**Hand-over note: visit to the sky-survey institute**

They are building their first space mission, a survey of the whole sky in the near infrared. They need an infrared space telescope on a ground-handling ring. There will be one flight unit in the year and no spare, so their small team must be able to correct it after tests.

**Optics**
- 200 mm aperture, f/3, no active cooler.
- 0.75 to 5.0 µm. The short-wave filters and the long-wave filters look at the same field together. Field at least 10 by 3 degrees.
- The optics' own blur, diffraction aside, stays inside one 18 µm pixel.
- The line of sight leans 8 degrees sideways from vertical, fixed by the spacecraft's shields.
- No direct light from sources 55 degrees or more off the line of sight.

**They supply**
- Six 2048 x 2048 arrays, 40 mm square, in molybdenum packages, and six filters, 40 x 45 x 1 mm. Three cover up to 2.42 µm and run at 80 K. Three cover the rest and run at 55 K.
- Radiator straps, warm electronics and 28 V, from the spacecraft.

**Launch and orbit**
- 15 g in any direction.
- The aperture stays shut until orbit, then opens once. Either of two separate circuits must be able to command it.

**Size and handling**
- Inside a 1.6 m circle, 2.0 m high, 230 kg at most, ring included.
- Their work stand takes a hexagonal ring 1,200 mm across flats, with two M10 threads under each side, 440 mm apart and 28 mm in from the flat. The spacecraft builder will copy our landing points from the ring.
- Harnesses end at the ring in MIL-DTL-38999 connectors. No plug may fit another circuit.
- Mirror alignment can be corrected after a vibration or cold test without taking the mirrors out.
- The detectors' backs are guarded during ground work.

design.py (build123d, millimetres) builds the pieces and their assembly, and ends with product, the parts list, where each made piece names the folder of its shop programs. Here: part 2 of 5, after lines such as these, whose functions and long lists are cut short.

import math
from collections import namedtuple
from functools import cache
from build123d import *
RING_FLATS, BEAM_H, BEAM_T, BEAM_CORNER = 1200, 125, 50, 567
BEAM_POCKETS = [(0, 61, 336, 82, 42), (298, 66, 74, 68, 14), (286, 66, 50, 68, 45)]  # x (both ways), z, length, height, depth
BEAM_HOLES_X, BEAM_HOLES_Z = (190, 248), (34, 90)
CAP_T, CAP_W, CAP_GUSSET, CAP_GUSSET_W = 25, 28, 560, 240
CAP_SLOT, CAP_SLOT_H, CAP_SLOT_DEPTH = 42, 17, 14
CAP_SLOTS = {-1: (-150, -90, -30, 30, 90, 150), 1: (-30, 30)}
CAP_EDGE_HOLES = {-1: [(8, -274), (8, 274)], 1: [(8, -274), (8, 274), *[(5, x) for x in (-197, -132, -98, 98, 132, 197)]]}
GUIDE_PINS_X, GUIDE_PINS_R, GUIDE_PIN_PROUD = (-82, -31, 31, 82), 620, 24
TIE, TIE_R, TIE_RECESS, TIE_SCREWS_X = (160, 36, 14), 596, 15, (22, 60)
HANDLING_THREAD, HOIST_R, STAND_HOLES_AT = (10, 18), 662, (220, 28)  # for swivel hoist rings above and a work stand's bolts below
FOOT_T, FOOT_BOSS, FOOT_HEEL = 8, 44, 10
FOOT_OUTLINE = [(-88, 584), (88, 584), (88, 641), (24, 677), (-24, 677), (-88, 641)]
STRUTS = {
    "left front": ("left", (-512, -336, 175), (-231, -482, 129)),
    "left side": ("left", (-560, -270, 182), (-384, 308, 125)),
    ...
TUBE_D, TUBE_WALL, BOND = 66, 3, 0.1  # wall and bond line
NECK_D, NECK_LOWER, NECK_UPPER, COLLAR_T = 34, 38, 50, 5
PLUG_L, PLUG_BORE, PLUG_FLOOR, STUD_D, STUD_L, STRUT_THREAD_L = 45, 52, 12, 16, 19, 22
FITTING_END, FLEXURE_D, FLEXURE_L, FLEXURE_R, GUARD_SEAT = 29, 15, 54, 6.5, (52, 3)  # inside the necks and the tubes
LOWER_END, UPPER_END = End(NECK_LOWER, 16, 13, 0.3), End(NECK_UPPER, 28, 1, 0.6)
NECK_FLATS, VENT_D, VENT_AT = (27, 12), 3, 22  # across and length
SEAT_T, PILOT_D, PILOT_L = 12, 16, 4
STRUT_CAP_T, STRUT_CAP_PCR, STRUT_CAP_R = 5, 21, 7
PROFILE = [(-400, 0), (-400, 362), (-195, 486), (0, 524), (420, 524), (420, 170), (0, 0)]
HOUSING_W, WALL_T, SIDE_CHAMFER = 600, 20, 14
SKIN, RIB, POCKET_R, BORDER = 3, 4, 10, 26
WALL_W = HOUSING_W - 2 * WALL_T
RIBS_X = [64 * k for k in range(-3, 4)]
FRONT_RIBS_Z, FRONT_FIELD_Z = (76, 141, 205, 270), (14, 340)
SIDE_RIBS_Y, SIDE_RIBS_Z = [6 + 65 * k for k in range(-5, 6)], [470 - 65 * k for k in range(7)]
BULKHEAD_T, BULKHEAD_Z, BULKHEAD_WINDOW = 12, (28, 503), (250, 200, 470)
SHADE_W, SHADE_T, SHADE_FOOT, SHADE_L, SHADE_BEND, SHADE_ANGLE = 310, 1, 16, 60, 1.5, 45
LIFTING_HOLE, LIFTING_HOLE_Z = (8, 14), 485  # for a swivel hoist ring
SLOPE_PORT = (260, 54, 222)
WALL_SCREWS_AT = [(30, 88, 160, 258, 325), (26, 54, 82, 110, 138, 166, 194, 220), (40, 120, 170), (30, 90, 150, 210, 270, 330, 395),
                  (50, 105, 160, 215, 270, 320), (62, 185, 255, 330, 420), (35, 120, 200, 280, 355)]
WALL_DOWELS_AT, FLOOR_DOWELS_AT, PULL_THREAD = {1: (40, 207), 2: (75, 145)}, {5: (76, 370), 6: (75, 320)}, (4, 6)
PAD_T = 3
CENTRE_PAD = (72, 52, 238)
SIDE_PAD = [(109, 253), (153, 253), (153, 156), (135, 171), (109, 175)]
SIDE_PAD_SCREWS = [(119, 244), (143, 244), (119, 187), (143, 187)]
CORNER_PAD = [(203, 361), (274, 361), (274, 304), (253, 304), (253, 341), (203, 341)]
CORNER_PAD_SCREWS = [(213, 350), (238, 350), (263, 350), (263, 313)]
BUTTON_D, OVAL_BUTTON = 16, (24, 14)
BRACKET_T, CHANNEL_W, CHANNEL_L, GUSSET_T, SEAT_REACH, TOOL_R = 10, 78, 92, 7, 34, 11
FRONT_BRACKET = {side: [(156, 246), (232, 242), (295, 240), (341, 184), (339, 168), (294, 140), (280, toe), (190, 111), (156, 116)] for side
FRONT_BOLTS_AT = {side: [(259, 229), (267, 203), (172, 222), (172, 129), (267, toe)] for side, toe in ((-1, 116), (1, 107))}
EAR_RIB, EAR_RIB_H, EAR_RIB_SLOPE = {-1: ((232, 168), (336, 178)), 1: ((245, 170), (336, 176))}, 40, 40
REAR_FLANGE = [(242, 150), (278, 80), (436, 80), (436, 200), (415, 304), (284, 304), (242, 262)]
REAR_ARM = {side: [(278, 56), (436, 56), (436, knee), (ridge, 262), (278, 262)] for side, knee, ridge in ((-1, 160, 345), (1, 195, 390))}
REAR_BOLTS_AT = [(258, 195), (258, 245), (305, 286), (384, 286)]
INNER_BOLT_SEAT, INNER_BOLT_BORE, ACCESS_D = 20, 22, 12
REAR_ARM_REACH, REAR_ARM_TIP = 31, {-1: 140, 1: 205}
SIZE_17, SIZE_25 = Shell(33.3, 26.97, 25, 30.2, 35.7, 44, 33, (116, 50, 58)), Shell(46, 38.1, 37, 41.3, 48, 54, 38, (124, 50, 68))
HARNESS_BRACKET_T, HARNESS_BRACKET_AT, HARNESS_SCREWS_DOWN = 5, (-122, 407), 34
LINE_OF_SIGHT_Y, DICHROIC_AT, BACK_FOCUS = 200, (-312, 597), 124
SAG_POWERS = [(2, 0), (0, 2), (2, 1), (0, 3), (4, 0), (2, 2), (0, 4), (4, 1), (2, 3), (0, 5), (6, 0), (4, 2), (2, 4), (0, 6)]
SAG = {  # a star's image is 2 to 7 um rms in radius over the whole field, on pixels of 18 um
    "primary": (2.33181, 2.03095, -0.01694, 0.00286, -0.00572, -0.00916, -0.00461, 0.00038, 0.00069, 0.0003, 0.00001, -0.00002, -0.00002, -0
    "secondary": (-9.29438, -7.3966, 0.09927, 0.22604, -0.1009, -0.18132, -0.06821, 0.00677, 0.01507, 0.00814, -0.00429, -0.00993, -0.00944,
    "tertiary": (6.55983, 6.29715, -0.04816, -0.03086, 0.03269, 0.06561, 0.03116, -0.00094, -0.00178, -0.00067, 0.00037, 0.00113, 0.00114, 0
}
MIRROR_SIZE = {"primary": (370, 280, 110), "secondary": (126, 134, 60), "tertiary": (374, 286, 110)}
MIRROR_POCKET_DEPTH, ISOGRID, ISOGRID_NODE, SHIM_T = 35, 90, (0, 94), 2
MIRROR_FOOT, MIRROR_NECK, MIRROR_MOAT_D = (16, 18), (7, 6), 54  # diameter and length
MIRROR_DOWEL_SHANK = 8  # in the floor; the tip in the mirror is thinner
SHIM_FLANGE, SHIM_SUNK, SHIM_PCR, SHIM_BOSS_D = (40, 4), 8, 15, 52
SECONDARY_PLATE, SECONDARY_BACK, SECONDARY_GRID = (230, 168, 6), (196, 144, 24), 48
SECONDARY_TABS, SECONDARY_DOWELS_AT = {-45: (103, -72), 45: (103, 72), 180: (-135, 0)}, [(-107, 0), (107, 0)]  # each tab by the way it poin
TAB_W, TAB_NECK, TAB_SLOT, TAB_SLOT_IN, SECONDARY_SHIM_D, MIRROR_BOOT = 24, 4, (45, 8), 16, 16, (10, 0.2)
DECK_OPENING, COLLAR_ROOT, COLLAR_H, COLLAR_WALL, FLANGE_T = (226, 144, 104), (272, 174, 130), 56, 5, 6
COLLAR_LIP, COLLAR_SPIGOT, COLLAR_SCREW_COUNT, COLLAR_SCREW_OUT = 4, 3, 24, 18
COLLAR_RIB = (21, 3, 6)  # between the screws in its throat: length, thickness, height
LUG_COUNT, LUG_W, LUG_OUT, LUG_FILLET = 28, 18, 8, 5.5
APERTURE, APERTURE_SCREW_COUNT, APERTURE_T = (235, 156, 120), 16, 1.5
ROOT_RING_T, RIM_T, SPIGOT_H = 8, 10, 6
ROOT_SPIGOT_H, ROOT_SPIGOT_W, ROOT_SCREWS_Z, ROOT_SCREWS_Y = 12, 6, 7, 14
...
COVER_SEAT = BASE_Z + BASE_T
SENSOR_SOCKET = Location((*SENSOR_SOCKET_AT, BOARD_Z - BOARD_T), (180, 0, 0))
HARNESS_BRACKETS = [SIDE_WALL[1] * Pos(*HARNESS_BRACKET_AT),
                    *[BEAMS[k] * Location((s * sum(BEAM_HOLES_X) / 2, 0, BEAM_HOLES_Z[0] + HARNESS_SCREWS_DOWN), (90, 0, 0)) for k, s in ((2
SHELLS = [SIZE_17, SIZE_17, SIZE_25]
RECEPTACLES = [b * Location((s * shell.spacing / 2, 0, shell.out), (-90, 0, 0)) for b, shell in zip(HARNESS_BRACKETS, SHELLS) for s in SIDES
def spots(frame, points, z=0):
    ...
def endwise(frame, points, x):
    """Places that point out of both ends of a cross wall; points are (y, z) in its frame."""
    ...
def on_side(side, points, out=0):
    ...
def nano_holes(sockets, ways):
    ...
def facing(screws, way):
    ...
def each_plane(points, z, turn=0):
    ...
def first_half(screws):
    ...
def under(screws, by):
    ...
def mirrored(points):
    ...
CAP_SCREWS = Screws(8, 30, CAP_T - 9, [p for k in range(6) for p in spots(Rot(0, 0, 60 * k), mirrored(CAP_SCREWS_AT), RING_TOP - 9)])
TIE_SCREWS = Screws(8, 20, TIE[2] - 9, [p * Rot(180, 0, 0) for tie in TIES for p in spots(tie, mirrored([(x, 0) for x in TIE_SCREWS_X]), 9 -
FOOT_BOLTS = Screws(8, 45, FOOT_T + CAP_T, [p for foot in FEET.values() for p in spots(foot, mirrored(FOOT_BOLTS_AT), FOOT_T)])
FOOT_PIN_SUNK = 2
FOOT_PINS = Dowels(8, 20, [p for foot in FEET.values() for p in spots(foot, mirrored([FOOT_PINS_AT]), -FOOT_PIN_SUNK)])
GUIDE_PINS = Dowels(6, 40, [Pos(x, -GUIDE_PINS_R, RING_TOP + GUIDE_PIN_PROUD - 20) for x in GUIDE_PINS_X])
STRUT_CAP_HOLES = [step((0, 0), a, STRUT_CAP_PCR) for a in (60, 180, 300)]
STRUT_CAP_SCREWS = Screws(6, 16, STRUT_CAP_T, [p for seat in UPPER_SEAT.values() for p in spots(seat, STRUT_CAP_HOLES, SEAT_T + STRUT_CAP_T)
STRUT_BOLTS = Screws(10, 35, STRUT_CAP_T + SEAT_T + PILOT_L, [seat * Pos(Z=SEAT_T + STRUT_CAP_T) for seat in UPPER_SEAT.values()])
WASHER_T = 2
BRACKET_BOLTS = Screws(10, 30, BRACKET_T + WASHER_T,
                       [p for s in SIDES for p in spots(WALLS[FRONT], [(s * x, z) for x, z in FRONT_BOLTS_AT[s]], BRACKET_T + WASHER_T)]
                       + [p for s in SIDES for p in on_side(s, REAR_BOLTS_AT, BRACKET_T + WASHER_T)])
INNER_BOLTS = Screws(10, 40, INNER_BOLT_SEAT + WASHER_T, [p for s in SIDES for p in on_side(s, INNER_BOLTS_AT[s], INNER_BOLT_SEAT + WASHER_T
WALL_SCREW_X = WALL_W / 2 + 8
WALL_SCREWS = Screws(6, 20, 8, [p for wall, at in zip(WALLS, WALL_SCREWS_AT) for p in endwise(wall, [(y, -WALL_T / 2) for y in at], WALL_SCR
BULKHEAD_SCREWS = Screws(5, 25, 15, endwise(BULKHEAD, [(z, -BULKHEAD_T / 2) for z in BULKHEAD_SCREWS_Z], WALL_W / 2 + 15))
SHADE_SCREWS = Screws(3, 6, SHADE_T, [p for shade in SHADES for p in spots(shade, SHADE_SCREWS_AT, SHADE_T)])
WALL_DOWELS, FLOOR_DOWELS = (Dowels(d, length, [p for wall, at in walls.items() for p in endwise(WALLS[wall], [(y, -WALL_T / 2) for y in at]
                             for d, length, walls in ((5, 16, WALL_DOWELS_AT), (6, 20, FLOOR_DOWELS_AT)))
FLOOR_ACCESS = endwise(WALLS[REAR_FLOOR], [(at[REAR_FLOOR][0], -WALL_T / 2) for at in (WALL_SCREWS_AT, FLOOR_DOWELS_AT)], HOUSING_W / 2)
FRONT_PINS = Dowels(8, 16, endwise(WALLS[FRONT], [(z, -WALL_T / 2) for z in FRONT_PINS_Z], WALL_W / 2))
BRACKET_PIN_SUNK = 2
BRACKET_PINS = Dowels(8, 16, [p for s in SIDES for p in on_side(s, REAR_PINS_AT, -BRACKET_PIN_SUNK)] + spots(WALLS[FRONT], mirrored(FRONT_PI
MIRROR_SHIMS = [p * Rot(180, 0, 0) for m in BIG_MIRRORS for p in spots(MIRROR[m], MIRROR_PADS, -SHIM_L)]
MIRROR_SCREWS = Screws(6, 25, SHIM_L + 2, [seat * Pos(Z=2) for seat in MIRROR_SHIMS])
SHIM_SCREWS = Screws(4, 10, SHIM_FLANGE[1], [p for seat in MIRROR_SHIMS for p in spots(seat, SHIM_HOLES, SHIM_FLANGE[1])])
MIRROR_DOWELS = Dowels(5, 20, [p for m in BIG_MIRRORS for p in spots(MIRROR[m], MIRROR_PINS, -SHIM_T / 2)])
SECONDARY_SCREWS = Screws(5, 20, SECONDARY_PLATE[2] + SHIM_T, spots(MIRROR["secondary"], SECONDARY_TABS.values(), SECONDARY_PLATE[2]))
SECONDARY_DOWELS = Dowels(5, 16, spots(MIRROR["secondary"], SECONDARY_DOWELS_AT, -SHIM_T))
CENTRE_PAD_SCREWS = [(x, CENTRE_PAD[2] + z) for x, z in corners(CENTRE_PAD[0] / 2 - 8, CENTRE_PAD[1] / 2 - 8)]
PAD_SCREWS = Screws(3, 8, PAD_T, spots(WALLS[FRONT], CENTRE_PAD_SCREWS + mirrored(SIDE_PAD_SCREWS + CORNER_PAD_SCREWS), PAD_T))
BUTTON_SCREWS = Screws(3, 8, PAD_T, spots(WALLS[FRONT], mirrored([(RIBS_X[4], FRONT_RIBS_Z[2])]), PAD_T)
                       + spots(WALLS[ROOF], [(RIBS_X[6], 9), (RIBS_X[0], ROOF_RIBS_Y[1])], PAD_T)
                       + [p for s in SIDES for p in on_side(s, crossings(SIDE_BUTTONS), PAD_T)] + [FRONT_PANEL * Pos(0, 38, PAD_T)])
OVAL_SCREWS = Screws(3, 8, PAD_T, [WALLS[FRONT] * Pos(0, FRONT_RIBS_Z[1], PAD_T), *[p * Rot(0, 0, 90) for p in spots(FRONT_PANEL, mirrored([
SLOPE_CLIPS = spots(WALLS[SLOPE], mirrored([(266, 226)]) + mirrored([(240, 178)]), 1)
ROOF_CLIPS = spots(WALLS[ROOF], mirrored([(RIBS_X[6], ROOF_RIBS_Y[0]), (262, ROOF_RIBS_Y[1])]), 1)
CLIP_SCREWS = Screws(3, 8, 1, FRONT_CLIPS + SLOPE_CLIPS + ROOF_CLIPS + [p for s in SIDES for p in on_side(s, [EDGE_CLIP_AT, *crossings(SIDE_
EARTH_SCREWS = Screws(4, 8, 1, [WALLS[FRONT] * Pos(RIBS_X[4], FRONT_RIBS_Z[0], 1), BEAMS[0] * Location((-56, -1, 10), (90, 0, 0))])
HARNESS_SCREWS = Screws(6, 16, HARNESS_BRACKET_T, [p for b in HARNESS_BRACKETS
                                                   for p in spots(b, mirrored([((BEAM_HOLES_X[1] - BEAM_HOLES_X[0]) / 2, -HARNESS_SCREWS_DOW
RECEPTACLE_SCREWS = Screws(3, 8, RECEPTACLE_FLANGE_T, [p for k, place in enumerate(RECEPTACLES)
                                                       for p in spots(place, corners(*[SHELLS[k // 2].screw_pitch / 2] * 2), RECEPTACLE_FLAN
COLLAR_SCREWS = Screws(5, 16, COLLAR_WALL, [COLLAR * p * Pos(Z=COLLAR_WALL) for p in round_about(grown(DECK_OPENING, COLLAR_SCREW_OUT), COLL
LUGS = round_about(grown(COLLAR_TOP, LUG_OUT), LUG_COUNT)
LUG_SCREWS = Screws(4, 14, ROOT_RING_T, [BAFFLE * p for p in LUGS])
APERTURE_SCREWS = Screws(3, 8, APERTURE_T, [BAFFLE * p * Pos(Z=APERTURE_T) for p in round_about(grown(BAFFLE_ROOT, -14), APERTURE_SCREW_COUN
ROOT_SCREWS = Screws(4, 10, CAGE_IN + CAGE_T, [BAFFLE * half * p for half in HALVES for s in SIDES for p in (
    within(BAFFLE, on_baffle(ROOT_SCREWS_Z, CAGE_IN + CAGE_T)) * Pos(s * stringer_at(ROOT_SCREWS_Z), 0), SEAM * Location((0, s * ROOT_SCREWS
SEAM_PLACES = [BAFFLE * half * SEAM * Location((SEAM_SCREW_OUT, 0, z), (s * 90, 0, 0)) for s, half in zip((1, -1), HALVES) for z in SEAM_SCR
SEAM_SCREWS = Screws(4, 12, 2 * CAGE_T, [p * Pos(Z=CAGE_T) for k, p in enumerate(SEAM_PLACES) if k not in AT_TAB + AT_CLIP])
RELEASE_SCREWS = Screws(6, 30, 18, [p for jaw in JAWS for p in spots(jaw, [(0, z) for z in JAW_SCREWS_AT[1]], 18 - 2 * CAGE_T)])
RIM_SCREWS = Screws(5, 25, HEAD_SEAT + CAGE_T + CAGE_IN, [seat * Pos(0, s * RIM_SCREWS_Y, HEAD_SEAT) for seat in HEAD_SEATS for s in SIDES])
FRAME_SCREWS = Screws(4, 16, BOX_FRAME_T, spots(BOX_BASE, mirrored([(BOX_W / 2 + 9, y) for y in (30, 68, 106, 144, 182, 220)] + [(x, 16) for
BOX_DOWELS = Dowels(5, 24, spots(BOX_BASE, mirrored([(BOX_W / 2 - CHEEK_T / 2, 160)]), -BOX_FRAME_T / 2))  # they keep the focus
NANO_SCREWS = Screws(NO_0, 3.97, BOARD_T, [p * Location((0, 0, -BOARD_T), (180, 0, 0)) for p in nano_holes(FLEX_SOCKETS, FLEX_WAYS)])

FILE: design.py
SENSOR_SOCKET_SCREWS = NANO_SCREWS._replace(places=[p * Location((0, 0, -BOARD_T), (180, 0, 0)) for p in nano_holes([SENSOR_SOCKET], SENSOR_WAYS)])
FINGER_SCREWS = Screws(5, 16, MOSAIC_T, each_plane([(FINGER_X, 0)], MOSAIC_Z, 180))
PORT_SCREWS = Screws(4, 16, BASE_T + FOCUS_SHIM_T, each_plane(corners(*BASE_SCREWS_AT), COVER_SEAT))
RED_SCREWS = Screws(4, 10, RED_LUG_T, each_plane([(-RED_LUG_X, 0), (RED_LUG_X, 0), (0, RED_LUG_Y)], COVER_SEAT + RED_LUG_T))
COVER_PINS = Dowels(4, 12, each_plane([COVER_PIN_AT], COVER_SEAT))
HANDLE_SCREWS = Screws(4, 10, RED_COVER_WALL, each_plane(mirrored([(HANDLE_SPAN / 2, 0)]), COVER_SEAT + RED_COVER[2] - RED_COVER_WALL, 180))


# ---------------------------------------------------------------- features that several pieces share
def sink(frame, places, d, start, depth):
    """Holes in the piece being built, from `start` to `start` + `depth` under those places that come near it."""
    box = BuildPart._get_context().part.bounding_box()
    middles = [within(frame, p) * Pos(Z=-start - depth / 2) for p in places]
    near = [m for m in middles if all(low - d - depth / 2 < v < high + d + depth / 2 for v, low, high in zip(m.position, box.min, box.max))]
    with Locations(*near):
        Cylinder(d / 2, depth, mode=Mode.SUBTRACT)


def clear(frame, screws, counterbore=0):
    """Clearance holes for screws, with counterbores of that height over the heads' seats."""
    sink(frame, screws.places, CLEARANCE[screws.d], 0, screws.grip)
    if counterbore:
        sink(frame, screws.places, math.ceil(HEAD[screws.d][0] + 1), -counterbore, counterbore)


def tap(frame, screws, through=0):
    """Tapped holes that end two pitches past the screws' tips, or run through a wall of that thickness."""
    sink(frame, screws.places, screws.d, screws.grip, through or screws.length - screws.grip + 2 * PITCH[screws.d])


def ream(frame, dowels, fit, parting=0):
    """Dowel holes: tight below the parting, which lies that far above the dowels' middle, and free above it."""
    if fit == TIGHT:
        sink(frame, dowels.places, dowels.d + TIGHT, -parting, dowels.length / 2 + parting + (2 if dowels.d > 3 else 0.5))
    else:
        sink(frame, dowels.places, dowels.d + SLIP, -dowels.length / 2 - 1, dowels.length / 2 + 1 - parting)


def open_out(frame, dowels, wall):
    """Counterbores from the dowels' upper ends out through a wall, by which their holes are reamed in line and they are driven."""
    sink(frame, dowels.places, dowels.d + 2, -dowels.length / 2 - wall, wall)


def turned_over(dowels):
    return dowels._replace(places=[p * Rot(180, 0, 0) for p in dowels.places])


def countersink(frame, screws):
    sink(frame, screws.places, CLEARANCE[screws.d], 0, screws.grip)
    with Locations(*[within(frame, p) for p in screws.places]):
        Cone(0, SUNK_HEAD / 2, SUNK_HEAD / 2, align=DOWN, mode=Mode.SUBTRACT)


def sharp_corners(face, hollow):
    """A face's outline corners that turn inward, or outward."""
    edges = face.outer_wire().order_edges()
    turns = [(a @ 1, (a % 1).cross(b % 0).Z) for a, b in zip(edges, edges[1:] + edges[:1])]
    way = math.copysign(1, sum((e @ t).cross(e @ (t + 0.25)).Z for e in edges for t in (0, 0.25, 0.5, 0.75)))
    points = [p for p, turn in turns if turn * way * (-1 if hollow else 1) > 0.02]
    return [v for v in face.vertices() if any((Vector(v) - p).length < 1e-4 for p in points)]


def shape(points, inside=0, outside=0):
    """A polygon with its inside and outside corners rounded."""
    area = sum(a[0] * b[1] - a[1] * b[0] for a, b in zip(points, points[1:] + points[:1]))
    with BuildSketch() as outline:
        Polygon(*(points if area > 0 else points[::-1]), align=None)
        for radius, hollow in ((inside, True), (outside, False)):
            if radius:
                fillet(sharp_corners(outline.face(), hollow), radius)
    return outline.sketch


def oblong(outline):
    with BuildSketch() as sketch:
        RectangleRounded(2 * outline[0], 2 * outline[1], outline[2])
    return sketch.sketch


def panel(width, y0, y1, radius=0, x=0):
    with BuildSketch() as sketch:
        with Locations((x, (y0 + y1) / 2)):
            RectangleRounded(width, y1 - y0, radius) if radius else Rectangle(width, y1 - y0)
    return sketch.sketch


def discs(points, d):
    with BuildSketch() as sketch:
        with Locations(*points):
            Circle(d / 2)
    return sketch.sketch


def ring_of(outer, inner):
    with BuildSketch() as sketch:
        add(outer)
        add(inner, mode=Mode.SUBTRACT)
    return sketch.sketch


def bend(radius, thick, angle, leg):
    """The section of a bend that leaves the origin along x and turns toward y, with the leg beyond it."""
    centre, outer = (0, radius + thick), radius + thick
    with BuildSketch() as section:
        add(ring_of(discs([centre], 2 * outer), discs([centre], 2 * radius)))
        add(shape([centre, *[step(centre, share * angle - 90, 2 * outer) for share in (0, 0.5, 1)]]), mode=Mode.INTERSECT)
        with Locations(Location(centre, angle) * Pos(0, -outer)):
            Rectangle(leg, thick, align=(Align.MIN, Align.MIN))
    return section.sketch


def layer(sketch, z0, z1, mode=Mode.ADD, frame=Location()):
    """Extrudes a sketch between two heights in the piece being built."""
    extrude(frame * Pos(Z=z0) * sketch, z1 - z0, dir=z_of(frame), mode=mode)


def trim(frame):
    """Cuts away all that lies above a frame's plane."""
    split(bisect_by=Plane(frame), keep=Keep.BOTTOM)


def grid(xs=(), ys=()):
    return [Location((x, 0), 90) for x in xs] + [Pos(0, y) for y in ys]


def isogrid(side, node):
    return [Location(node, angle) * Pos(0, k * side * sin(60)) for angle in (0, 60, 120) for k in range(-4, 5)]


def waffle(field, ribs, solid=(), radius=POCKET_R, rib=RIB):
    """The round-cornered pockets that ribs and solid pads leave of a field."""
    with BuildSketch() as cores:
        add(Face(field.face().outer_wire().offset_2d(-radius)))
        for line in ribs:
            with Locations(line):
                Rectangle(FAR, rib + 2 * radius, mode=Mode.SUBTRACT)
        for pad in [face for sketch in solid for face in sketch.faces()]:
            add(Face(pad.outer_wire().offset_2d(radius)), mode=Mode.SUBTRACT)
    wide = [core for core in cores.faces() if core.area > 0.8 * core.outer_wire().length]
    return Sketch([Face(core.outer_wire().offset_2d(radius)) for core in wide])


def cross_wall(width, thick, y0, y1, start, end):
    """A wall whose inner face is cut back by the angles start and end."""
    section = shape([(y0, 0), (y1, 0), (y1 - thick * tan(end), -thick), (y0 + thick * tan(start), -thick)])
    layer(section, -width / 2, width / 2, frame=Plane.YZ.location)


def housing_wall(k, pockets):
    """One of the seven walls between the side walls: mitred, but butted at the two square corners."""
    turns = [(heading(*EDGES[i - 1]) - heading(*EDGES[i % 7])) % 360 / 2 for i in (k, k + 1)]
    start, end = (0 if abs(turn - 45) < 1e-6 else turn for turn in turns)
    cross_wall(WALL_W, WALL_T, WALL_T * (k == REAR), WALL_L[k] - WALL_T * (k == FRONT_FLOOR), start, end)
    layer(pockets, SKIN - WALL_T, 0, Mode.SUBTRACT)
    tap(WALLS[k], WALL_SCREWS._replace(places=endwise(WALLS[k], [(y, -WALL_T / 2) for y in WALL_SCREWS_AT[k]], WALL_SCREW_X)))
    for dowels, at in ((WALL_DOWELS, WALL_DOWELS_AT), (FLOOR_DOWELS, FLOOR_DOWELS_AT)):
        if k in at:
            ream(WALLS[k], dowels._replace(places=endwise(WALLS[k], [(y, -WALL_T / 2) for y in at[k]], WALL_W / 2)), TIGHT)


def wall_field(y0, y1):
    return panel(WALL_W - 2 * BORDER, y0, y1)


def bosses(frame, places, d):
    return discs([tuple(within(frame, p).position)[:2] for p in places], d)


def stud(d, length):
    """The half section of a threaded stud below z = 0, from its tip to the undercut at its shoulder."""
    root, width = RELIEFS[d]
    return [(root, -length), (d, (d - root) / 2 - length), (d, -width), (root, -width), (root, 0)]


def flats(across, z0, z1):
    """Two spanner flats on the turned piece being built."""
    for s in SIDES:
        layer(panel(2 * across, *sorted((s * across / 2, s * across))), z0, z1, Mode.SUBTRACT)


def turned(points):
    """Revolves a half section of (diameter, z) points in the piece being built."""
    revolve(Plane.XZ * shape([(d / 2, z) for d, z in points]), Axis.Z)


# ---------------------------------------------------------------- ring, feet and struts
def beam_outline():
    tip = step((RING_SIDE / 2, 0), 120, RING_SIDE - BEAM_CORNER)
    half = [(RING_SIDE / 2, 0), tip, step(tip, 210, (tip[1] - BEAM_T) / sin(30))]
    return half + [(-x, y) for x, y in half[::-1]]


def tie_outline(by=0):
    return oblong(grown((TIE[0] / 2, TIE[1] / 2, TOOL_R), by))


def make_corner_tie():
    """Joins two beams' undersides, so that the ring is a closed frame when it is slung."""
    with BuildPart() as tie:
        layer(tie_outline(), -TIE[2], 0)
        clear(TIES[0], TIE_SCREWS, counterbore=TIE[2])
    return tie.part


def make_ring_beam():
    face = Rot(90, 0, 0)
    with BuildPart() as beam:
        layer(shape(beam_outline(), inside=TOOL_R), 0, BEAM_H)
        for x, z, length, height, depth in BEAM_POCKETS:
            for centre in {-x, x}:
                layer(panel(length, z - height / 2, z + height / 2, TOOL_R, centre), -depth, 0, Mode.SUBTRACT, face)
        sink(Location(), spots(face, mirrored([(x, z) for x in BEAM_HOLES_X for z in BEAM_HOLES_Z])), 6, 0, 13)
        for tie in TIES[3:5]:
            layer(tie_outline(0.5), -TIE_RECESS, 0, Mode.SUBTRACT, within(BEAMS[0], tie))
        tap(BEAMS[0], TIE_SCREWS)
        layer(discs(mirrored([STAND_HOLES_AT]), HANDLING_THREAD[0]), 0, HANDLING_THREAD[1], Mode.SUBTRACT)
        tap(BEAMS[0], CAP_SCREWS)
        for turn in (0, -60):
            tap(Rot(0, 0, turn) * BEAMS[1], FOOT_BOLTS)
        tap(BEAMS[0], EARTH_SCREWS)
    return beam.part


def cap_outline():
    """A third of the cap, from the middle of one foot to the middle of the next."""
    wall = RING_FLATS / 2 - CAP_W
    gusset = (CAP_GUSSET_W / 2, -CAP_GUSSET)
    root = step(gusset, -60, wall - gusset[0] * sin(30) - CAP_GUSSET * cos(30))
    far = [step((0, 0), -120 - heading((0, 0), p), math.hypot(*p)) for p in (root, gusset, (0, -CAP_GUSSET), (0, -RING_SIDE))]
    half = [gusset, root, *far]
    return [*half, (0, -RING_SIDE), *[(-x, y) for x, y in half[::-1]]]


def cap_edge(side):
    return Rot(0, 0, 30 * side) * Location((0, -RING_FLATS / 2, CAP_T / 2), (90, 0, 0))


def ring_cap(k):
    with BuildPart() as cap:
        layer(shape(cap_outline(), inside=TOOL_R), 0, CAP_T)
        clear(CAPS[k], CAP_SCREWS, counterbore=9)
        clear(CAPS[k], FOOT_BOLTS)
        ream(CAPS[k], FOOT_PINS, TIGHT, FOOT_PIN_SUNK)
        sink(Location(), [Pos(0, -HOIST_R, CAP_T)], HANDLING_THREAD[0], 0, HANDLING_THREAD[1])
        if k == 0:
            ream(CAPS[k], GUIDE_PINS, TIGHT, 20 - GUIDE_PIN_PROUD)
            for side in SIDES:
                edge = cap_edge(side)
                with BuildSketch(Plane(edge)):
                    with Locations(*[(x, 0) for x in CAP_SLOTS[side]]):
                        SlotOverall(CAP_SLOT, CAP_SLOT_H)
                extrude(amount=-CAP_SLOT_DEPTH, mode=Mode.SUBTRACT)
                for d, x in CAP_EDGE_HOLES[side]:
                    sink(Location(), [edge * Pos(x, 0)], d, 0, 12)
    return cap.part


def make_front_cap():
    return ring_cap(0)


def make_rear_cap():
    return ring_cap(1)


def foot(name):
    """A plate across the ring's joint, with a slanted boss for each strut of the bipod."""
    seats = [within(FEET[name], LOWER_SEAT[strut]) for strut, (at, *_) in STRUTS.items() if at == name]
    posts = []
    for seat in seats:
        with BuildPart() as post:
            lean = heading((0, 0), tuple(z_of(seat))[:2])
            with BuildSketch():
                with Locations(Location(tuple(seat.position)[:2], lean) * Pos(-FOOT_HEEL / 2, 0)):
                    RectangleRounded(FOOT_BOSS * z_of(seat).Z + 2 + FOOT_HEEL, FOOT_BOSS - 4, 8)
            extrude(amount=seat.position.Z + FOOT_BOSS / 2 * math.hypot(*tuple(z_of(seat))[:2]) - 3)
            trim(seat)
        posts.append(post.part)
    with BuildPart() as part:
        layer(shape(FOOT_OUTLINE, outside=8), 0, FOOT_T)
        add(posts)
        sink(Location(), seats, STUD_D, 0, STUD_L + 2)
        clear(FEET[name], FOOT_BOLTS)
        ream(FEET[name], FOOT_PINS, SLIP, FOOT_PIN_SUNK)
    return part.part


def make_left_foot():
    return foot("left")


def make_right_foot():
    return foot("right")


def make_rear_foot():
    return foot("rear")


def make_strut_tube(name):
    with BuildPart() as tube:
        Cylinder(TUBE_D / 2, TUBE_L[name], align=UP)
        Cylinder(TUBE_D / 2 - TUBE_WALL, TUBE_L[name], align=UP, mode=Mode.SUBTRACT)
    return tube.part


def plug_start(end):
    return end.waist + FLEXURE_L + GUARD_SEAT[1]


def fitting_section(end):
    """From the seat's rim, past the guard's seat and into the hollow plug that is bonded in the tube."""
    start, (seat, length) = plug_start(end), GUARD_SEAT
    top = start + PLUG_L
    return [(FITTING_END - 1, 0), (FITTING_END, LEAD_IN), (FITTING_END, start - length), (seat - 1, start - length), (seat, start - length + LEAD_IN), (seat, start),
            (PLUG_D, start), (PLUG_D, top - 1), (PLUG_D - 2, top), (PLUG_BORE, top), (PLUG_BORE, start + PLUG_FLOOR), (0, start + PLUG_FLOOR)]


def flexure(end):
    """A waist in the fitting being built, sized for grade 2: 13 kN and the housing's sway at 15 g give 180 MPa, and 230 in its fillets, against a yield of 275.
    The cold housing draws each strut's top up to 2.5 mm aside: that takes 35 N m, and a seat holds 100."""
    revolve(Plane.XZ * panel(NECK_D, end.waist, end.waist + FLEXURE_L, FLEXURE_R, (FLEXURE_D + NECK_D) / 2), Axis.Z, mode=Mode.SUBTRACT)


def guard(end):
    """The neck and the collar that show, with a skirt that is bonded in the tube and centred on the plug.
    Its mouth stands clear of the fitting in flight, and meets it before a push on a free strut makes the waist yield."""
    bore, seat, mouth, top = FITTING_END + 2 * end.play, GUARD_SEAT[0] + SLIP, end.neck + COLLAR_T, plug_start(end)
    with BuildPart() as sleeve:
        turned([(bore, end.guard), (NECK_D, end.guard), (NECK_D, end.neck), (TUBE_D, end.neck), (TUBE_D, mouth), (PLUG_D, mouth),
                (PLUG_D, top - LEAD_IN), (PLUG_D - 1, top), (seat, top), (seat, mouth), (bore, mouth)])
    return sleeve.part


def make_lower_guard():
    return guard(LOWER_END)


def make_upper_guard():
    return guard(UPPER_END)


def make_lower_fitting():
    """Its M16 x 1.5 stud carries 13 kN at 15 g; the vent lets the tube's air out in the climb."""
    across, length = NECK_FLATS
    with BuildPart() as fitting:
        turned([(0, -STUD_L), *stud(STUD_D, STUD_L), *fitting_section(LOWER_END)])
        flexure(LOWER_END)
        flats(across, 0, length)
        layer(discs([(0, VENT_AT)], VENT_D), LOWER_END.waist, plug_start(LOWER_END) + PLUG_L, Mode.SUBTRACT)
    return fitting.part


def make_upper_fitting():
    with BuildPart() as fitting:
        turned([(0, STRUT_THREAD_L), (STRUT_BOLTS.d, STRUT_THREAD_L), (STRUT_BOLTS.d, PILOT_L + 1), (PILOT_D + SLIP, PILOT_L + 1), (PILOT_D + SLIP, LEAD_IN),
                (PILOT_D + 1, 0), *fitting_section(UPPER_END)])
        flexure(UPPER_END)
    return fitting.part


def strut_cap_outline(radius):
    with BuildSketch() as outline:
        add(shape(STRUT_CAP_HOLES))
        offset(amount=radius)
    return outline.sketch


def make_strut_cap():
    with BuildPart() as cap:
        layer(strut_cap_outline(STRUT_CAP_R), 0, STRUT_CAP_T)
        Cylinder((PILOT_D + TIGHT) / 2, SEAT_T + PILOT_L, align=DOWN)
        chamfer(cap.edges().sort_by(Axis.Z)[0], LEAD_IN)
        sink(Location(), spots(Location(), STRUT_CAP_HOLES, STRUT_CAP_T), CLEARANCE[6], 0, STRUT_CAP_T)
        sink(Location(), [Pos(Z=STRUT_CAP_T)], CLEARANCE[10], 0, STRUT_BOLTS.grip)
    return cap.part


def strut_seat(seat):
    """The pilot bore and three tapped holes of a strut cap."""
    sink(Location(), [seat], PILOT_D + SLIP, -SEAT_T, SEAT_T)
    sink(Location(), spots(seat, STRUT_CAP_HOLES), STRUT_CAP_SCREWS.d, -SEAT_T, SEAT_T)


def bracket_frames(side):
    """A front bracket's strut seat, its channel and the height of that, and its ear rib with its length."""
    seat = within(WALLS[FRONT], UPPER_SEAT[HAND[side] + " front"])
    root, tip = ((side * x, y) for x, y in EAR_RIB[side])
    channel = Location(tuple(seat.position)[:2], heading((0, 0), tuple(z_of(seat))[:2]) - 90)
    return seat, channel, seat.position.Z + SEAT_REACH, Location(root, heading(root, tip) - 90), math.dist(root, tip)

def bracket_slopes(side):
    _, channel, height, rib, rib_l = bracket_frames(side)
    toe = BRACKET_T + 2
    return channel * Location((0, CHANNEL_L, toe), (heading((0, 0), (CHANNEL_L - 8, toe - height)), 0, 0)), rib * Location((0, rib_l, toe), (-EAR_RIB_SLOPE, 0, 0))


def front_bracket(side):
    """A plate on the front wall, with a gusseted channel round the strut's seat and a rib out to its ear."""
    (seat, channel, height, rib, rib_l), (gusset_slope, rib_slope) = bracket_frames(side), bracket_slopes(side)
    inner = CHANNEL_W - 2 * GUSSET_T
    with BuildPart() as ribs:
        with BuildSketch() as plan:
            add(channel * panel(CHANNEL_W, -10, CHANNEL_L))
            add(rib * panel(GUSSET_T, 0, rib_l))
            fillet(sharp_corners(plan.face(), True), TOOL_R)
        extrude(amount=EAR_RIB_H)
        trim(rib_slope)
    with BuildPart() as gussets:
        layer(panel(CHANNEL_W, -10, CHANNEL_L), 0, height, frame=channel)
        add(ribs.part)
        trim(gusset_slope)
        layer(panel(inner, 32, 2 * CHANNEL_L, TOOL_R), 0, height, Mode.SUBTRACT, channel)
        layer(panel(2 * SEAT_REACH + 60, -inner / 2, inner / 2, TOOL_R, -30 - 2), SEAT_T, 2 * CHANNEL_L, Mode.SUBTRACT, seat)
        layer(panel(200, -CHANNEL_W, CHANNEL_W, 0, 52 - 100), -40, 0, Mode.SUBTRACT, seat)
    outline = shape([(side * x, y) for x, y in FRONT_BRACKET[side]], inside=TOOL_R, outside=8)
    with BuildPart() as bracket:
        layer(outline, 0, BRACKET_T)
        add(gussets.part)
        layer(outline, 0, height, Mode.INTERSECT)
        strut_seat(seat)
        sink(Location(), spots(Location(), [(side * x, y) for x, y in FRONT_BOLTS_AT[side]], BRACKET_T), CLEARANCE[BRACKET_BOLTS.d], 0, BRACKET_T)
        ream(WALLS[FRONT], BRACKET_PINS, SLIP, BRACKET_PIN_SUNK)
    return bracket.part


def make_left_front_bracket():
    return front_bracket(-1)


def make_right_front_bracket():
    return front_bracket(1)


def rear_seats(side):
    return [within(SIDE_WALL[side], UPPER_SEAT[f"{HAND[side]} {strut}"]) for strut in ("side", "rear")]


def rear_reach(side):
    return abs(rear_seats(side)[0].position.Z) + REAR_ARM_REACH


def rear_slope(side):
    top, root = REAR_ARM[side][-1][1], BRACKET_T + 8
    return along((0, top, side * root), (0, rear_reach(side) - root, side * (top - REAR_ARM_TIP[side])))


def rear_bracket(side):
    """An arm off the side wall; two struts bear on its slanted underside, and their caps lie in pockets."""
    seats = rear_seats(side)
    with BuildPart() as arm:
        layer(shape(REAR_ARM[side], outside=TOOL_R), *sorted((0, side * rear_reach(side))))
        trim(seats[0] * Rot(180, 0, 0))
        trim(rear_slope(side))
    with BuildPart() as bracket:
        layer(shape(REAR_FLANGE, outside=TOOL_R), *sorted((0, side * BRACKET_T)))
        add(arm.part)
        trim(seats[1] * Rot(180, 0, 0))
        for seat in seats:
            layer(strut_cap_outline(TOOL_R), SEAT_T, 200, Mode.SUBTRACT, seat)
            strut_seat(seat)
        sink(Location(), [within(SIDE_WALL[side], p) for p in on_side(side, REAR_BOLTS_AT, BRACKET_T)], CLEARANCE[BRACKET_BOLTS.d], 0, BRACKET_T)
        ream(SIDE_WALL[side], BRACKET_PINS, SLIP, BRACKET_PIN_SUNK)
        bolts = facing(INNER_BOLTS, z_of(SIDE_WALL[side]) * side)
        clear(SIDE_WALL[side], bolts)
        sink(SIDE_WALL[side], under(bolts, WASHER_T), INNER_BOLT_BORE, -rear_reach(side), rear_reach(side))
        sink(SIDE_WALL[side], FLOOR_ACCESS, ACCESS_D, -rear_reach(side), rear_reach(side))  # ways to a screw and a dowel of the rear floor
    return bracket.part


def make_left_rear_bracket():
    return rear_bracket(-1)


def make_right_rear_bracket():
    return rear_bracket(1)


# ---------------------------------------------------------------- housing and mirrors
@cache
def side_wall():
    """What the right wall shares with the left, which is its mirror image."""
    frame, outward = SIDE_WALL[1], z_of(SIDE_WALL[1])
    field = Sketch([Face(shape(PROFILE).face().outer_wire().offset_2d(-BORDER))])
    length, height, _ = SIZE_17.bracket
    pads = [shape(REAR_FLANGE), panel(18, -FAR, FAR, 0, BULKHEAD_T / 2), panel(length - 36, HARNESS_BRACKET_AT[1] - height, HARNESS_BRACKET_AT[1] - 18, 0, HARNESS_BRACKET_AT[0])]
    with BuildPart() as wall:
        layer(shape(PROFILE), -WALL_T, 0)
        chamfer(wall.edges().group_by(Axis.Z)[-1], SIDE_CHAMFER)
        layer(waffle(field, grid(SIDE_RIBS_Y, SIDE_RIBS_Z), pads), SKIN - WALL_T, 0, Mode.SUBTRACT)
        for screws in (WALL_SCREWS, BULKHEAD_SCREWS):
            clear(frame, screws, counterbore=WALL_T - screws.grip)
        for dowels in (WALL_DOWELS, FLOOR_DOWELS, FRONT_PINS):
            ream(frame, dowels, SLIP)
            open_out(frame, dowels, WALL_T)
        ream(frame, BRACKET_PINS, TIGHT, BRACKET_PIN_SUNK)
        tap(frame, BRACKET_BOLTS._replace(places=BRACKET_BOLTS.places[-len(REAR_BOLTS_AT):]), through=WALL_T)
        for screws in (CLIP_SCREWS, BUTTON_SCREWS):
            tap(frame, facing(screws, outward))
        sink(Location(), [Pos(BULKHEAD_T / 2, LIFTING_HOLE_Z)], LIFTING_HOLE[0], 0, LIFTING_HOLE[1])
    return wall.part


def make_right_wall():
    with BuildPart() as wall:
        add(side_wall())
        tap(SIDE_WALL[1], INNER_BOLTS, through=WALL_T)
        tap(SIDE_WALL[1], HARNESS_SCREWS)
    return wall.part


def make_left_wall():
    with BuildPart() as wall:
        add(side_wall())
        mirror(about=Plane.XY, mode=Mode.REPLACE)
        tap(SIDE_WALL[-1], INNER_BOLTS, through=WALL_T)
    return wall.part


def make_front_wall():
    frame, outward = WALLS[FRONT], z_of(WALLS[FRONT])
    width, height, z = CENTRE_PAD
    pads = [panel(width, z - height / 2, z + height / 2), *[panel(WALL_W / 4 + 10, 116, 236, 0, s * 236) for s in SIDES],
            *[panel(SIDE_PAD[1][0] - SIDE_PAD[0][0], SIDE_PAD[-1][1], SIDE_PAD[0][1], 0, s * (SIDE_PAD[0][0] + SIDE_PAD[1][0]) / 2) for s in SIDES]]
    with BuildPart() as wall:
        housing_wall(FRONT, waffle(wall_field(*FRONT_FIELD_Z), grid(RIBS_X, FRONT_RIBS_Z), pads))
        tap(frame, facing(BRACKET_BOLTS, outward), through=WALL_T)
        ream(frame, FRONT_PINS, TIGHT)
        ream(frame, BRACKET_PINS, TIGHT, BRACKET_PIN_SUNK)
        for screws in (PAD_SCREWS, BUTTON_SCREWS, OVAL_SCREWS, CLIP_SCREWS, EARTH_SCREWS):
            tap(frame, facing(screws, outward))
    return wall.part


def make_slope_wall():
    frame, length = WALLS[SLOPE], WALL_L[SLOPE]
    pads = [panel(BOX_FRAME[0] + 6, 0, length), bosses(frame, SLOPE_CLIPS[2:], 12)]
    with BuildPart() as wall:
        housing_wall(SLOPE, waffle(wall_field(14, length - 26), grid(ys=(80, 146)), pads))
        layer(panel(*SLOPE_PORT, 30), -WALL_T, 0, Mode.SUBTRACT)
        tap(frame, FRAME_SCREWS)
        ream(frame, turned_over(BOX_DOWELS), SLIP, BOX_FRAME_T / 2)
        tap(frame, CLIP_SCREWS._replace(places=SLOPE_CLIPS))
    return wall.part


def mirror_outline(name, by=0):
    width, depth, radius = MIRROR_SIZE[name]
    return oblong(grown((width / 2, depth / 2, radius), by))


def make_roof():
    frame, length = WALLS[ROOF], WALL_L[ROOF]
    with BuildPart() as wall:
        pads = [panel(SECONDARY_PLATE[0] + 16, 0, length), bosses(frame, SECONDARY_SCREWS.places, TAB_W)]
        housing_wall(ROOF, waffle(wall_field(12, length - 12), grid(RIBS_X[::6], ROOF_RIBS_Y), pads))
        layer(Pos(0, MIRROR_Y["secondary"]) * mirror_outline("secondary", 1), -WALL_T, 0, Mode.SUBTRACT)
        tap(frame, SECONDARY_SCREWS)
        ream(frame, SECONDARY_DOWELS, TIGHT)
        for screws in (BUTTON_SCREWS, CLIP_SCREWS._replace(places=ROOF_CLIPS)):
            tap(frame, facing(screws, z_of(frame)))
    return wall.part


def make_aperture_deck():
    centre = Pos(0, LINE_OF_SIGHT_Y - PROFILE[DECK][0])
    with BuildPart() as wall:
        housing_wall(DECK, waffle(wall_field(10, WALL_L[DECK] - 8), grid(RIBS_X), [centre * oblong(grown(COLLAR_ROOT, -8))]))
        layer(centre * oblong(DECK_OPENING), -WALL_T, 0, Mode.SUBTRACT)
        tap(WALLS[DECK], COLLAR_SCREWS)
    return wall.part


def make_rear_wall():
    with BuildPart() as wall:
        housing_wall(REAR, waffle(wall_field(WALL_T + 10, WALL_L[REAR] - 20), grid(RIBS_X, range(90, 300, 62))))
    return wall.part


def mirror_floor(k, half):
    """Dowelled before the mirror is aligned, and from then on left in place: the shims are changed from outside, one at a time.
    For cleaning, with the housing slung, its dowels are drawn and it comes out downward, mirror and all, and goes back where it was."""
    seats, screws, dowels = (places[half * len(places) // 2:][:len(places) // 2] for places in (MIRROR_SHIMS, SHIM_SCREWS.places, MIRROR_DOWELS.places))
    rows, pins = round(WALL_L[k] / 75), MIRROR_DOWELS._replace(d=MIRROR_DOWEL_SHANK, places=dowels)
    ribs = grid(RIBS_X, [14 + (WALL_L[k] - 44) * (j + 1) / rows for j in range(rows - 1)])
    with BuildPart() as wall:
        housing_wall(k, waffle(wall_field(16, WALL_L[k] - 30), ribs, [bosses(WALLS[k], seats, SHIM_BOSS_D), bosses(WALLS[k], dowels, 26)]))
        sink(WALLS[k], seats, SHIM_FLANGE[0] + 2, -SHIM_SUNK, SHIM_SUNK)
        sink(WALLS[k], seats, MIRROR_FOOT[0] + SLIP, 0, SHIM_L)
        tap(WALLS[k], SHIM_SCREWS._replace(places=screws))
        ream(WALLS[k], pins, TIGHT, -SHIM_T / 2)
        open_out(WALLS[k], turned_over(pins), WALL_T)
    return wall.part


def make_rear_floor():
    return mirror_floor(REAR_FLOOR, 0)


def make_front_floor():
    return mirror_floor(FRONT_FLOOR, 1)


def make_bulkhead():
    """Ties the side walls, and carries the two light shades."""
    low, high = BULKHEAD_Z
    width, sill, lintel = BULKHEAD_WINDOW
    with BuildPart() as wall:
        cross_wall(WALL_W, BULKHEAD_T, low, high, 0, 0)
        layer(waffle(wall_field(low + 10, high - 10), grid((-132, 0, 132), (112, 190, 290, 390)), [panel(width + 18, sill - 8, FAR)]), SKIN - BULKHEAD_T, 0, Mode.SUBTRACT)
        layer(panel(width, sill, lintel, 60), -BULKHEAD_T, 0, Mode.SUBTRACT)
        tap(BULKHEAD, BULKHEAD_SCREWS)
        tap(BULKHEAD, SHADE_SCREWS)
    return wall.part


def make_light_shade():
    """One under and one over the beam from primary to secondary. Light from the sky slants 25 degrees at most behind the upper one,
    and would need 29 to pass over the lower one and reach the tertiary."""
    with BuildPart() as shade:
        layer(panel(SHADE_W, -SHADE_FOOT, 0), 0, SHADE_T)
        layer(bend(SHADE_BEND, SHADE_T, SHADE_ANGLE, SHADE_L), -SHADE_W / 2, SHADE_W / 2, frame=Plane.YZ.location)
        clear(SHADES[0], SHADE_SCREWS)
    return shade.part


def optical_face(name):
    """A mirror's free-form face in that mirror's own coordinates, larger than its outline: the sag's polynomial, exactly, as one Bezier patch."""
    vertex, (width, depth, _), degree = within(MIRROR[name], VERTEX[name]), MIRROR_SIZE[name], max(map(max, SAG_POWERS))

    def pole(k, power, size):
        signs = sum(math.comb(k, j) * math.comb(degree - k, power - j) * (-1) ** (power - j) for j in range(power + 1))
        return (0.6 * size) ** power * signs / math.comb(degree, power)

    def point(k, m):
        sag = sum(c * pole(k, i, width / 100) * pole(m, j, depth / 100) for c, (i, j) in zip(SAG[name], SAG_POWERS))
        return (vertex * Pos(pole(k, 1, width), pole(m, 1, depth), sag)).position

    return Face.make_bezier_surface([[point(k, m) for m in range(degree + 1)] for k in range(degree + 1)])


def big_mirror(name):
    """It stands on three feet of its own metal, whose necks bend in its stead when their seats aren't parallel."""
    (foot, height), (neck, length) = MIRROR_FOOT, MIRROR_NECK
    with BuildPart() as part:
        layer(mirror_outline(name), 0, 100)
        add(Solid.extrude(optical_face(name), (0, 0, 100)), mode=Mode.SUBTRACT)
        layer(waffle(mirror_outline(name, -RIB), isogrid(ISOGRID, ISOGRID_NODE)), 0, MIRROR_POCKET_DEPTH, Mode.SUBTRACT)
        layer(ring_of(discs(MIRROR_PADS, MIRROR_MOAT_D), discs(MIRROR_PADS, foot)), 0, height, Mode.SUBTRACT)
        layer(ring_of(discs(MIRROR_PADS, MIRROR_MOAT_D), discs(MIRROR_PADS, neck)), height, height + length, Mode.SUBTRACT)
        tap(MIRROR[name], MIRROR_SCREWS)
        ream(MIRROR[name], MIRROR_DOWELS, SLIP, SHIM_T / 2)
    return part.part


def make_primary_mirror():
    return big_mirror("primary")


def make_tertiary_mirror():
    return big_mirror("tertiary")


def secondary_plate():
    """Pairs of slots leave each of its three tabs on a neck, which bends in the mirror's stead."""
    width, depth, _ = SECONDARY_PLATE
    with BuildSketch() as plan:
        add(panel(width, -depth / 2, depth / 2, 6))
        add(panel(3 * TAB_W, -TAB_W / 2, TAB_W / 2, 6, SECONDARY_TABS[180][0] + TAB_W))
        with Locations(*[Location(at, way) * Pos(-TAB_SLOT_IN, s * (TAB_NECK + TAB_SLOT[0]) / 2) for way, at in SECONDARY_TABS.items() for s in SIDES]):
            SlotOverall(*TAB_SLOT, rotation=90, mode=Mode.SUBTRACT)
        fillet(sharp_corners(plan.face(), False), 1.5)
    return plan.sketch


def make_secondary_mirror():  # cut
    """The convex face, which is also the stop, hangs through the roof from a plate with a triangle-pocketed back."""
    frame, thick, (back_w, back_d, back_h) = MIRROR["secondary"], SECONDARY_PLATE[2], SECONDARY_BACK
    back = (back_w / 2, back_d / 2, back_d / 2 - 6)
    with BuildPart() as part:
        layer(mirror_outline("secondary"), -50, 0)
        add(Solid.extrude(optical_face("secondary"), (0, 0, -50)), mode=Mode.SUBTRACT)
        layer(secondary_plate(), 0, thick)
        layer(oblong(back), thick, back_h)
        layer(waffle(oblong(grown(back, -3)), isogrid(SECONDARY_GRID, (0, 0)), radius=5.5, rib=3), thick, back_h, Mode.SUBTRACT)
        clear(frame, SECONDARY_SCREWS)
        ream(frame, SECONDARY_DOWELS, SLIP, SHIM_T)
    return part.part


def shim(outside, screw):
    with BuildPart() as part:
        turned([(CLEARANCE[screw], 0), (outside, 0), (outside, SHIM_T), (CLEARANCE[screw], SHIM_T)])
    return part.part


def make_mirror_shim():
    """Put in through the floor from outside. Its nose, lapped to length, carries one foot of a mirror."""
    nose, (flange, thick), bore = MIRROR_FOOT[0] - SLIP, SHIM_FLANGE, CLEARANCE[MIRROR_SCREWS.d]
    sunk, head = MIRROR_SCREWS.grip - SHIM_L, HEAD[MIRROR_SCREWS.d][0] + 1
    with BuildPart() as part:
        turned([(bore, -SHIM_L), (nose - 1, -SHIM_L), (nose, LEAD_IN - SHIM_L), (nose, 0), (flange, 0), (flange, thick), (head, thick), (head, sunk), (bore, sunk)])
        layer(discs(SHIM_HOLES, CLEARANCE[SHIM_SCREWS.d]), 0, thick, Mode.SUBTRACT)
    return part.part


def make_secondary_shim():
    return shim(SECONDARY_SHIM_D, SECONDARY_SCREWS.d)


def make_mirror_boot():
    """Black cloth, drawn tight round the secondary: it shuts the gap under that mirror's plate against light."""
    width, grip = MIRROR_BOOT
    with BuildPart() as boot:
        layer(ring_of(mirror_outline("secondary", width), mirror_outline("secondary", -grip)), 0, BLANKET_T)
    return boot.part


def bright_pad(outline, holes):
    with BuildPart() as pad:
        layer(shape(outline), 0, PAD_T)
        countersink(Location(), PAD_SCREWS._replace(places=spots(Location(), holes, PAD_T)))
    return pad.part


def make_centre_pad():
    width, height, z = CENTRE_PAD
    return bright_pad([(-width / 2, z - height / 2), (width / 2, z - height / 2), (width / 2, z + height / 2), (-width / 2, z + height / 2)], CENTRE_PAD_SCREWS)


def make_right_side_pad():
    return bright_pad(SIDE_PAD, SIDE_PAD_SCREWS)


def make_right_corner_pad():
    return bright_pad(CORNER_PAD, CORNER_PAD_SCREWS)


def other_hand(part, about=Plane.YZ):
    with BuildPart() as other:
        add(part)
        mirror(about=about, mode=Mode.REPLACE)
    return other.part


def make_left_side_pad():
    return other_hand(make_right_side_pad())


def make_left_corner_pad():
    return other_hand(make_right_corner_pad())


def tape_seat(outline):
    """A bare seat on the paint, for taping blankets on."""
    with BuildPart() as seat:
        layer(outline, 0, PAD_T)
        countersink(Location(), BUTTON_SCREWS._replace(places=[Pos(Z=PAD_T)]))
    return seat.part


def make_button():
    return tape_seat(discs([(0, 0)], BUTTON_D))


def make_oval_button():
    with BuildSketch() as outline:
        SlotOverall(*OVAL_BUTTON)
    return tape_seat(outline.sketch)


def make_panel_tab():
    return tape_seat(panel(PANEL_TAB[0], -PANEL_TAB[1] / 2, PANEL_TAB[1] / 2, 1, PANEL_TAB_OFFSET))


def bracket_side(shell):
    _, height, out = shell.bracket
    return [(0, 0), (0, out), (-30, out), (-height, 13), (-height, 0)]


def connector_bracket(k):
    """A gusseted shelf for two receptacles."""
    frame, shell, thick = HARNESS_BRACKETS[k], SHELLS[k], HARNESS_BRACKET_T
    length, height, out = shell.bracket
    with BuildPart() as bracket:
        layer(shape(bracket_side(shell)), -length / 2, length / 2, frame=Plane.YZ.location)
        layer(panel(length - 2 * thick, -2 * height, -thick, 6.5), thick, out, Mode.SUBTRACT)
        clear(frame, HARNESS_SCREWS)
        sink(frame, RECEPTACLES, shell.body + 1, 0, thick)
        tap(frame, RECEPTACLE_SCREWS, through=thick)
    return bracket.part


def make_harness_bracket():
    return connector_bracket(0)


def make_detector_bracket():
    return connector_bracket(2)


def blanket_body(by):
    """The pad that the blanket is shaped over, or its outside."""
    with BuildPart() as body:
        for k, (z, half, front, back, crease) in enumerate(BLANKET_LEVELS):
            shrink = half / BLANKET_LEVELS[0][1]
            edge = [(x * (shrink if k > 2 else 1), front - by + (crease * shares[k - 2] if crease else 0)) for x, *shares in CREASES]
            corner = [(half - SIDE_CHAMFER + by / 2, front - by + crease), (half + by, front + SIDE_CHAMFER + crease - by / 2), (half + by, back + by)]
            with BuildSketch(Plane.XY.offset(z - by * max(k - 1, 0) / 3)):
                Polygon(*edge, *corner, *[(-x, y) for x, y in corner[::-1]], align=None)
        loft(ruled=True)
    return body.part


def make_blanket():
    with BuildPart() as blanket:
        add(blanket_body(BLANKET_T))
        add(blanket_body(0), mode=Mode.SUBTRACT)
    return blanket.part


def make_rear_blanket():
    with BuildPart() as blanket:
        layer(panel(WALL_W, 4, WALL_L[REAR_FLOOR] - 56, 10), 0, BLANKET_T)
    return blanket.part


def make_blanket_tab():
    left, right, low, high = BLANKET_TAB
    with BuildPart() as tab:
        layer(panel(right - left, low, high, 2, (left + right) / 2), 0, BLANKET_T)
    return tab.part


def make_tape():
    with BuildPart() as tape:
        Box(*TAPE, align=UP)
    return tape.part


# ---------------------------------------------------------------- collar and baffle
@cache
def lugged_flange():
    with BuildSketch() as flange:
        add(oblong(COLLAR_TOP))
        with Locations(*[lug * Pos(-LUG_W / 2, 0) for lug in LUGS]):
            SlotCenterToCenter(LUG_W, LUG_W)
        offset(amount=LUG_FILLET)
        offset(amount=-LUG_FILLET)
    return flange.sketch


def make_collar():
    with BuildPart() as collar:
        extrude(oblong(COLLAR_ROOT), COLLAR_H - FLANGE_T, taper=-45)
        layer(lugged_flange(), COLLAR_H - FLANGE_T, COLLAR_H)
        layer(oblong(grown(DECK_OPENING, -0.1)), -COLLAR_SPIGOT, 0)
        extrude(Pos(Z=COLLAR_WALL) * oblong(COLLAR_ROOT), COLLAR_H - FLANGE_T - COLLAR_WALL, taper=-45, mode=Mode.SUBTRACT)
        layer(oblong(grown(COLLAR_TOP, -COLLAR_WALL)), COLLAR_H - FLANGE_T, COLLAR_H, Mode.SUBTRACT)
        layer(oblong(grown(DECK_OPENING, -COLLAR_LIP)), -COLLAR_SPIGOT, COLLAR_WALL, Mode.SUBTRACT)
        with BuildSketch(Plane.XY.offset(COLLAR_WALL)) as ribs:
            with Locations(*round_about(grown(DECK_OPENING, COLLAR_SCREW_OUT), COLLAR_SCREW_COUNT, 0)):
                Rectangle(*COLLAR_RIB[:2], align=(Align.MAX, Align.CENTER))
        extrude(ribs.sketch, COLLAR_RIB[2])
        clear(COLLAR, COLLAR_SCREWS)
        tap(COLLAR, LUG_SCREWS, through=FLANGE_T)
    return collar.part


def make_root_ring():
    spigot = grown(BAFFLE_ROOT, -0.3)
    with BuildPart() as ring:
        layer(ring_of(lugged_flange(), oblong(grown(BAFFLE_ROOT, -22))), 0, ROOT_RING_T)
        layer(ring_of(oblong(spigot), oblong(grown(spigot, -ROOT_SPIGOT_W))), ROOT_RING_T, ROOT_RING_T + ROOT_SPIGOT_H)
        clear(ROOT_RING, LUG_SCREWS)
        tap(ROOT_RING, APERTURE_SCREWS, through=ROOT_RING_T)
        tap(ROOT_RING, ROOT_SCREWS, through=ROOT_SPIGOT_W + 2)
    return ring.part


def make_aperture_plate():
    with BuildPart() as plate:
        layer(ring_of(oblong(grown(BAFFLE_ROOT, -ROOT_SPIGOT_W - 1)), oblong(APERTURE)), 0, APERTURE_T)
        clear(BAFFLE, APERTURE_SCREWS)
    return plate.part


@cache
def flare(out):
    """The solid inside a surface that lies `out` from the inside of the baffle's skin: four flats and four rolled corners."""
    ends = [(z, baffle_at(z, out)) for z in (-30, BAFFLE_H + 30)]
    with BuildPart() as body:
        for k, plane, mode in ((0, Plane.XZ, Mode.ADD), (1, Plane.YZ, Mode.INTERSECT)):
            side = [(outline[k], z) for z, outline in ends]
            layer(shape(side + [(-x, z) for x, z in side[::-1]]), -FAR, FAR, mode, plane.location)
        fillet(body.edges().group_by(Axis.Z)[1], ends[0][1][2])
    return body.part


def half_shell(inside, thick, short):
    """The front half of a shell, which ends `short` of the seam."""
    add(flare(inside + thick))
    add(flare(inside), mode=Mode.SUBTRACT)
    layer(panel(FAR, -FAR, -short), 0, BAFFLE_H, Mode.INTERSECT)


def tongues(hoop):
    """Where a vane's tongues pass through the front half of the baffle: a frame with z outward, the slot's length and the tongue's width."""
    z = hoop + VANE_T / 2
    w, d, r = baffle_at(z)
    flats = [(Location((s * x, -d, z), (90, 0, 0)), length, length - 2) for s in SIDES for x, length in ((SLOT_X, SLOT_L), (stringer_at(z), SHORT_SLOT_L))]
    return flats + [(Location((s * (w - r), r - d, z), (0, 0, s * CORNER_SLOT_AT)) * Location((0, -r, 0), (90, 0, 0)), SLOT_L, CORNER_TONGUE_W) for s in SIDES]


def tongue_slots(height):
    """Cuts them in the half shell being built."""
    for length in (SLOT_L, SHORT_SLOT_L):
        with BuildSketch(*[Plane(frame) for hoop in HOOPS_Z for frame, slot, _ in tongues(hoop) if slot == length]) as slots:
            SlotOverall(length, height)
        extrude(slots.sketch, 2 * CAGE_T + 2, both=True, mode=Mode.SUBTRACT)


def rim_holes():
    """Where the release brackets' screws and pins pass through the half shell being built."""
    places = [seat * Pos(0, s * y) for seat, s in zip(HEAD_SEATS, SIDES) for y in (RIM_SCREWS_Y, RIM_PINS_Y)]
    sink(BAFFLE, places, CLEARANCE[RIM_SCREWS.d], -1, CAGE_T + CAGE_IN + 2)


def plain_skin(thick=SKIN_T):
    with BuildPart() as skin:
        half_shell(0, thick, 0.1)
        tongue_slots(VANE_T + 2 * BOND)
        clear(BAFFLE, ROOT_SCREWS)
        rim_holes()
    return skin.part

SCORES_Z = [z + s * BAND_W / 2 for z in LOBES_Z for s in SIDES]


def make_baffle_skin():
    with BuildPart() as scores:
        with Locations(*[(0, 0, z) for z in SCORES_Z]):
            Box(FAR, FAR, SCORE)
        add(flare(SKIN_T - SCORE), mode=Mode.SUBTRACT)
    with BuildPart() as skin:
        add(plain_skin())
        add(scores.part, mode=Mode.SUBTRACT)
    return skin.part


def cage_lattice(thick=CAGE_T):
    """Hoops and stringers: a half shell with seven rows of three windows. The top row leaves a seat for each release bracket."""
    bands = [EDGE_BAND, *[z + s * HOOP_W / 2 for z in HOOPS_Z for s in SIDES], BAFFLE_H - EDGE_BAND]

    def stringer(z, side):
        return stringer_at(z) + side * STRINGER_W / 2

    with BuildSketch(Plane.XZ.offset(3 * SEAM_STRIP)) as front:
        for low, high in zip(bands[::2], bands[1::2]):
            add(shape([(s * stringer(z, -1), z) for s, z in ((-1, low), (1, low), (1, high), (-1, high))], outside=WINDOW_R))
            for s in SIDES:
                add(shape([(s * stringer(low, 1), low), (s * 500, low), (s * 500, high), (s * stringer(high, 1), high)], outside=WINDOW_R))
        add(discs(mirrored([(stringer(z, 0), z) for z in LOBES_Z]), LOBE_D), mode=Mode.SUBTRACT)
    with BuildSketch(Plane.YZ) as beside:
        for low, high in zip(bands[::2], bands[1::2]):
            strip = RELEASE_HEAD[0] / 2 + 0.5 if low > HOOPS_Z[-1] else SEAM_STRIP
            add(panel(4 * SEAM_STRIP, low, high, WINDOW_R, -strip - 2 * SEAM_STRIP))
    with BuildPart() as lattice:
        half_shell(CAGE_IN, thick, CAGE_BEND + CAGE_T)
        extrude(front.sketch, FAR, dir=(0, -1, 0), mode=Mode.SUBTRACT)
        extrude(beside.sketch, FAR, both=True, mode=Mode.SUBTRACT)
        tongue_slots(SLOT_H)
    return lattice.part


def seam_flange():
    """The flat of a seam's flange: (out from the cage, up the seam)."""
    start, ear, end = SEAM_Z
    return [(CAGE_BEND, start), (SEAM_W, start), (SEAM_W, ear), (SEAM_EAR, ear), (SEAM_EAR - (end - ear) * tan(FLARE_X), end), (CAGE_BEND, end)]


def make_rib_cage():
    start, _, end = SEAM_Z
    with BuildSketch() as knee:
        with Locations((CAGE_BEND, -CAGE_BEND - CAGE_T)):
            Circle(CAGE_BEND + CAGE_T)
            Circle(CAGE_BEND, mode=Mode.SUBTRACT)
            Rectangle(20, 20, align=(Align.MAX, Align.MIN), mode=Mode.INTERSECT)
    with BuildPart() as flange:
        layer(knee.sketch, start, end, frame=SEAM)
        layer(shape(seam_flange()), 0, CAGE_T, frame=SEAM * Rot(90, 0, 0))
        sink(BAFFLE, SEAM_PLACES[:len(SEAM_SCREWS_Z)], CLEARANCE[SEAM_SCREWS.d], -CAGE_T, CAGE_T)
        sink(BAFFLE, first_half(RELEASE_SCREWS).places, EAR_HOLE, 0, RELEASE_SCREWS.grip)
        mirror(about=Plane.YZ)
    with BuildPart() as cage:
        add(cage_lattice())
        add(flange.part)
        clear(BAFFLE, ROOT_SCREWS)
        rim_holes()
    return cage.part
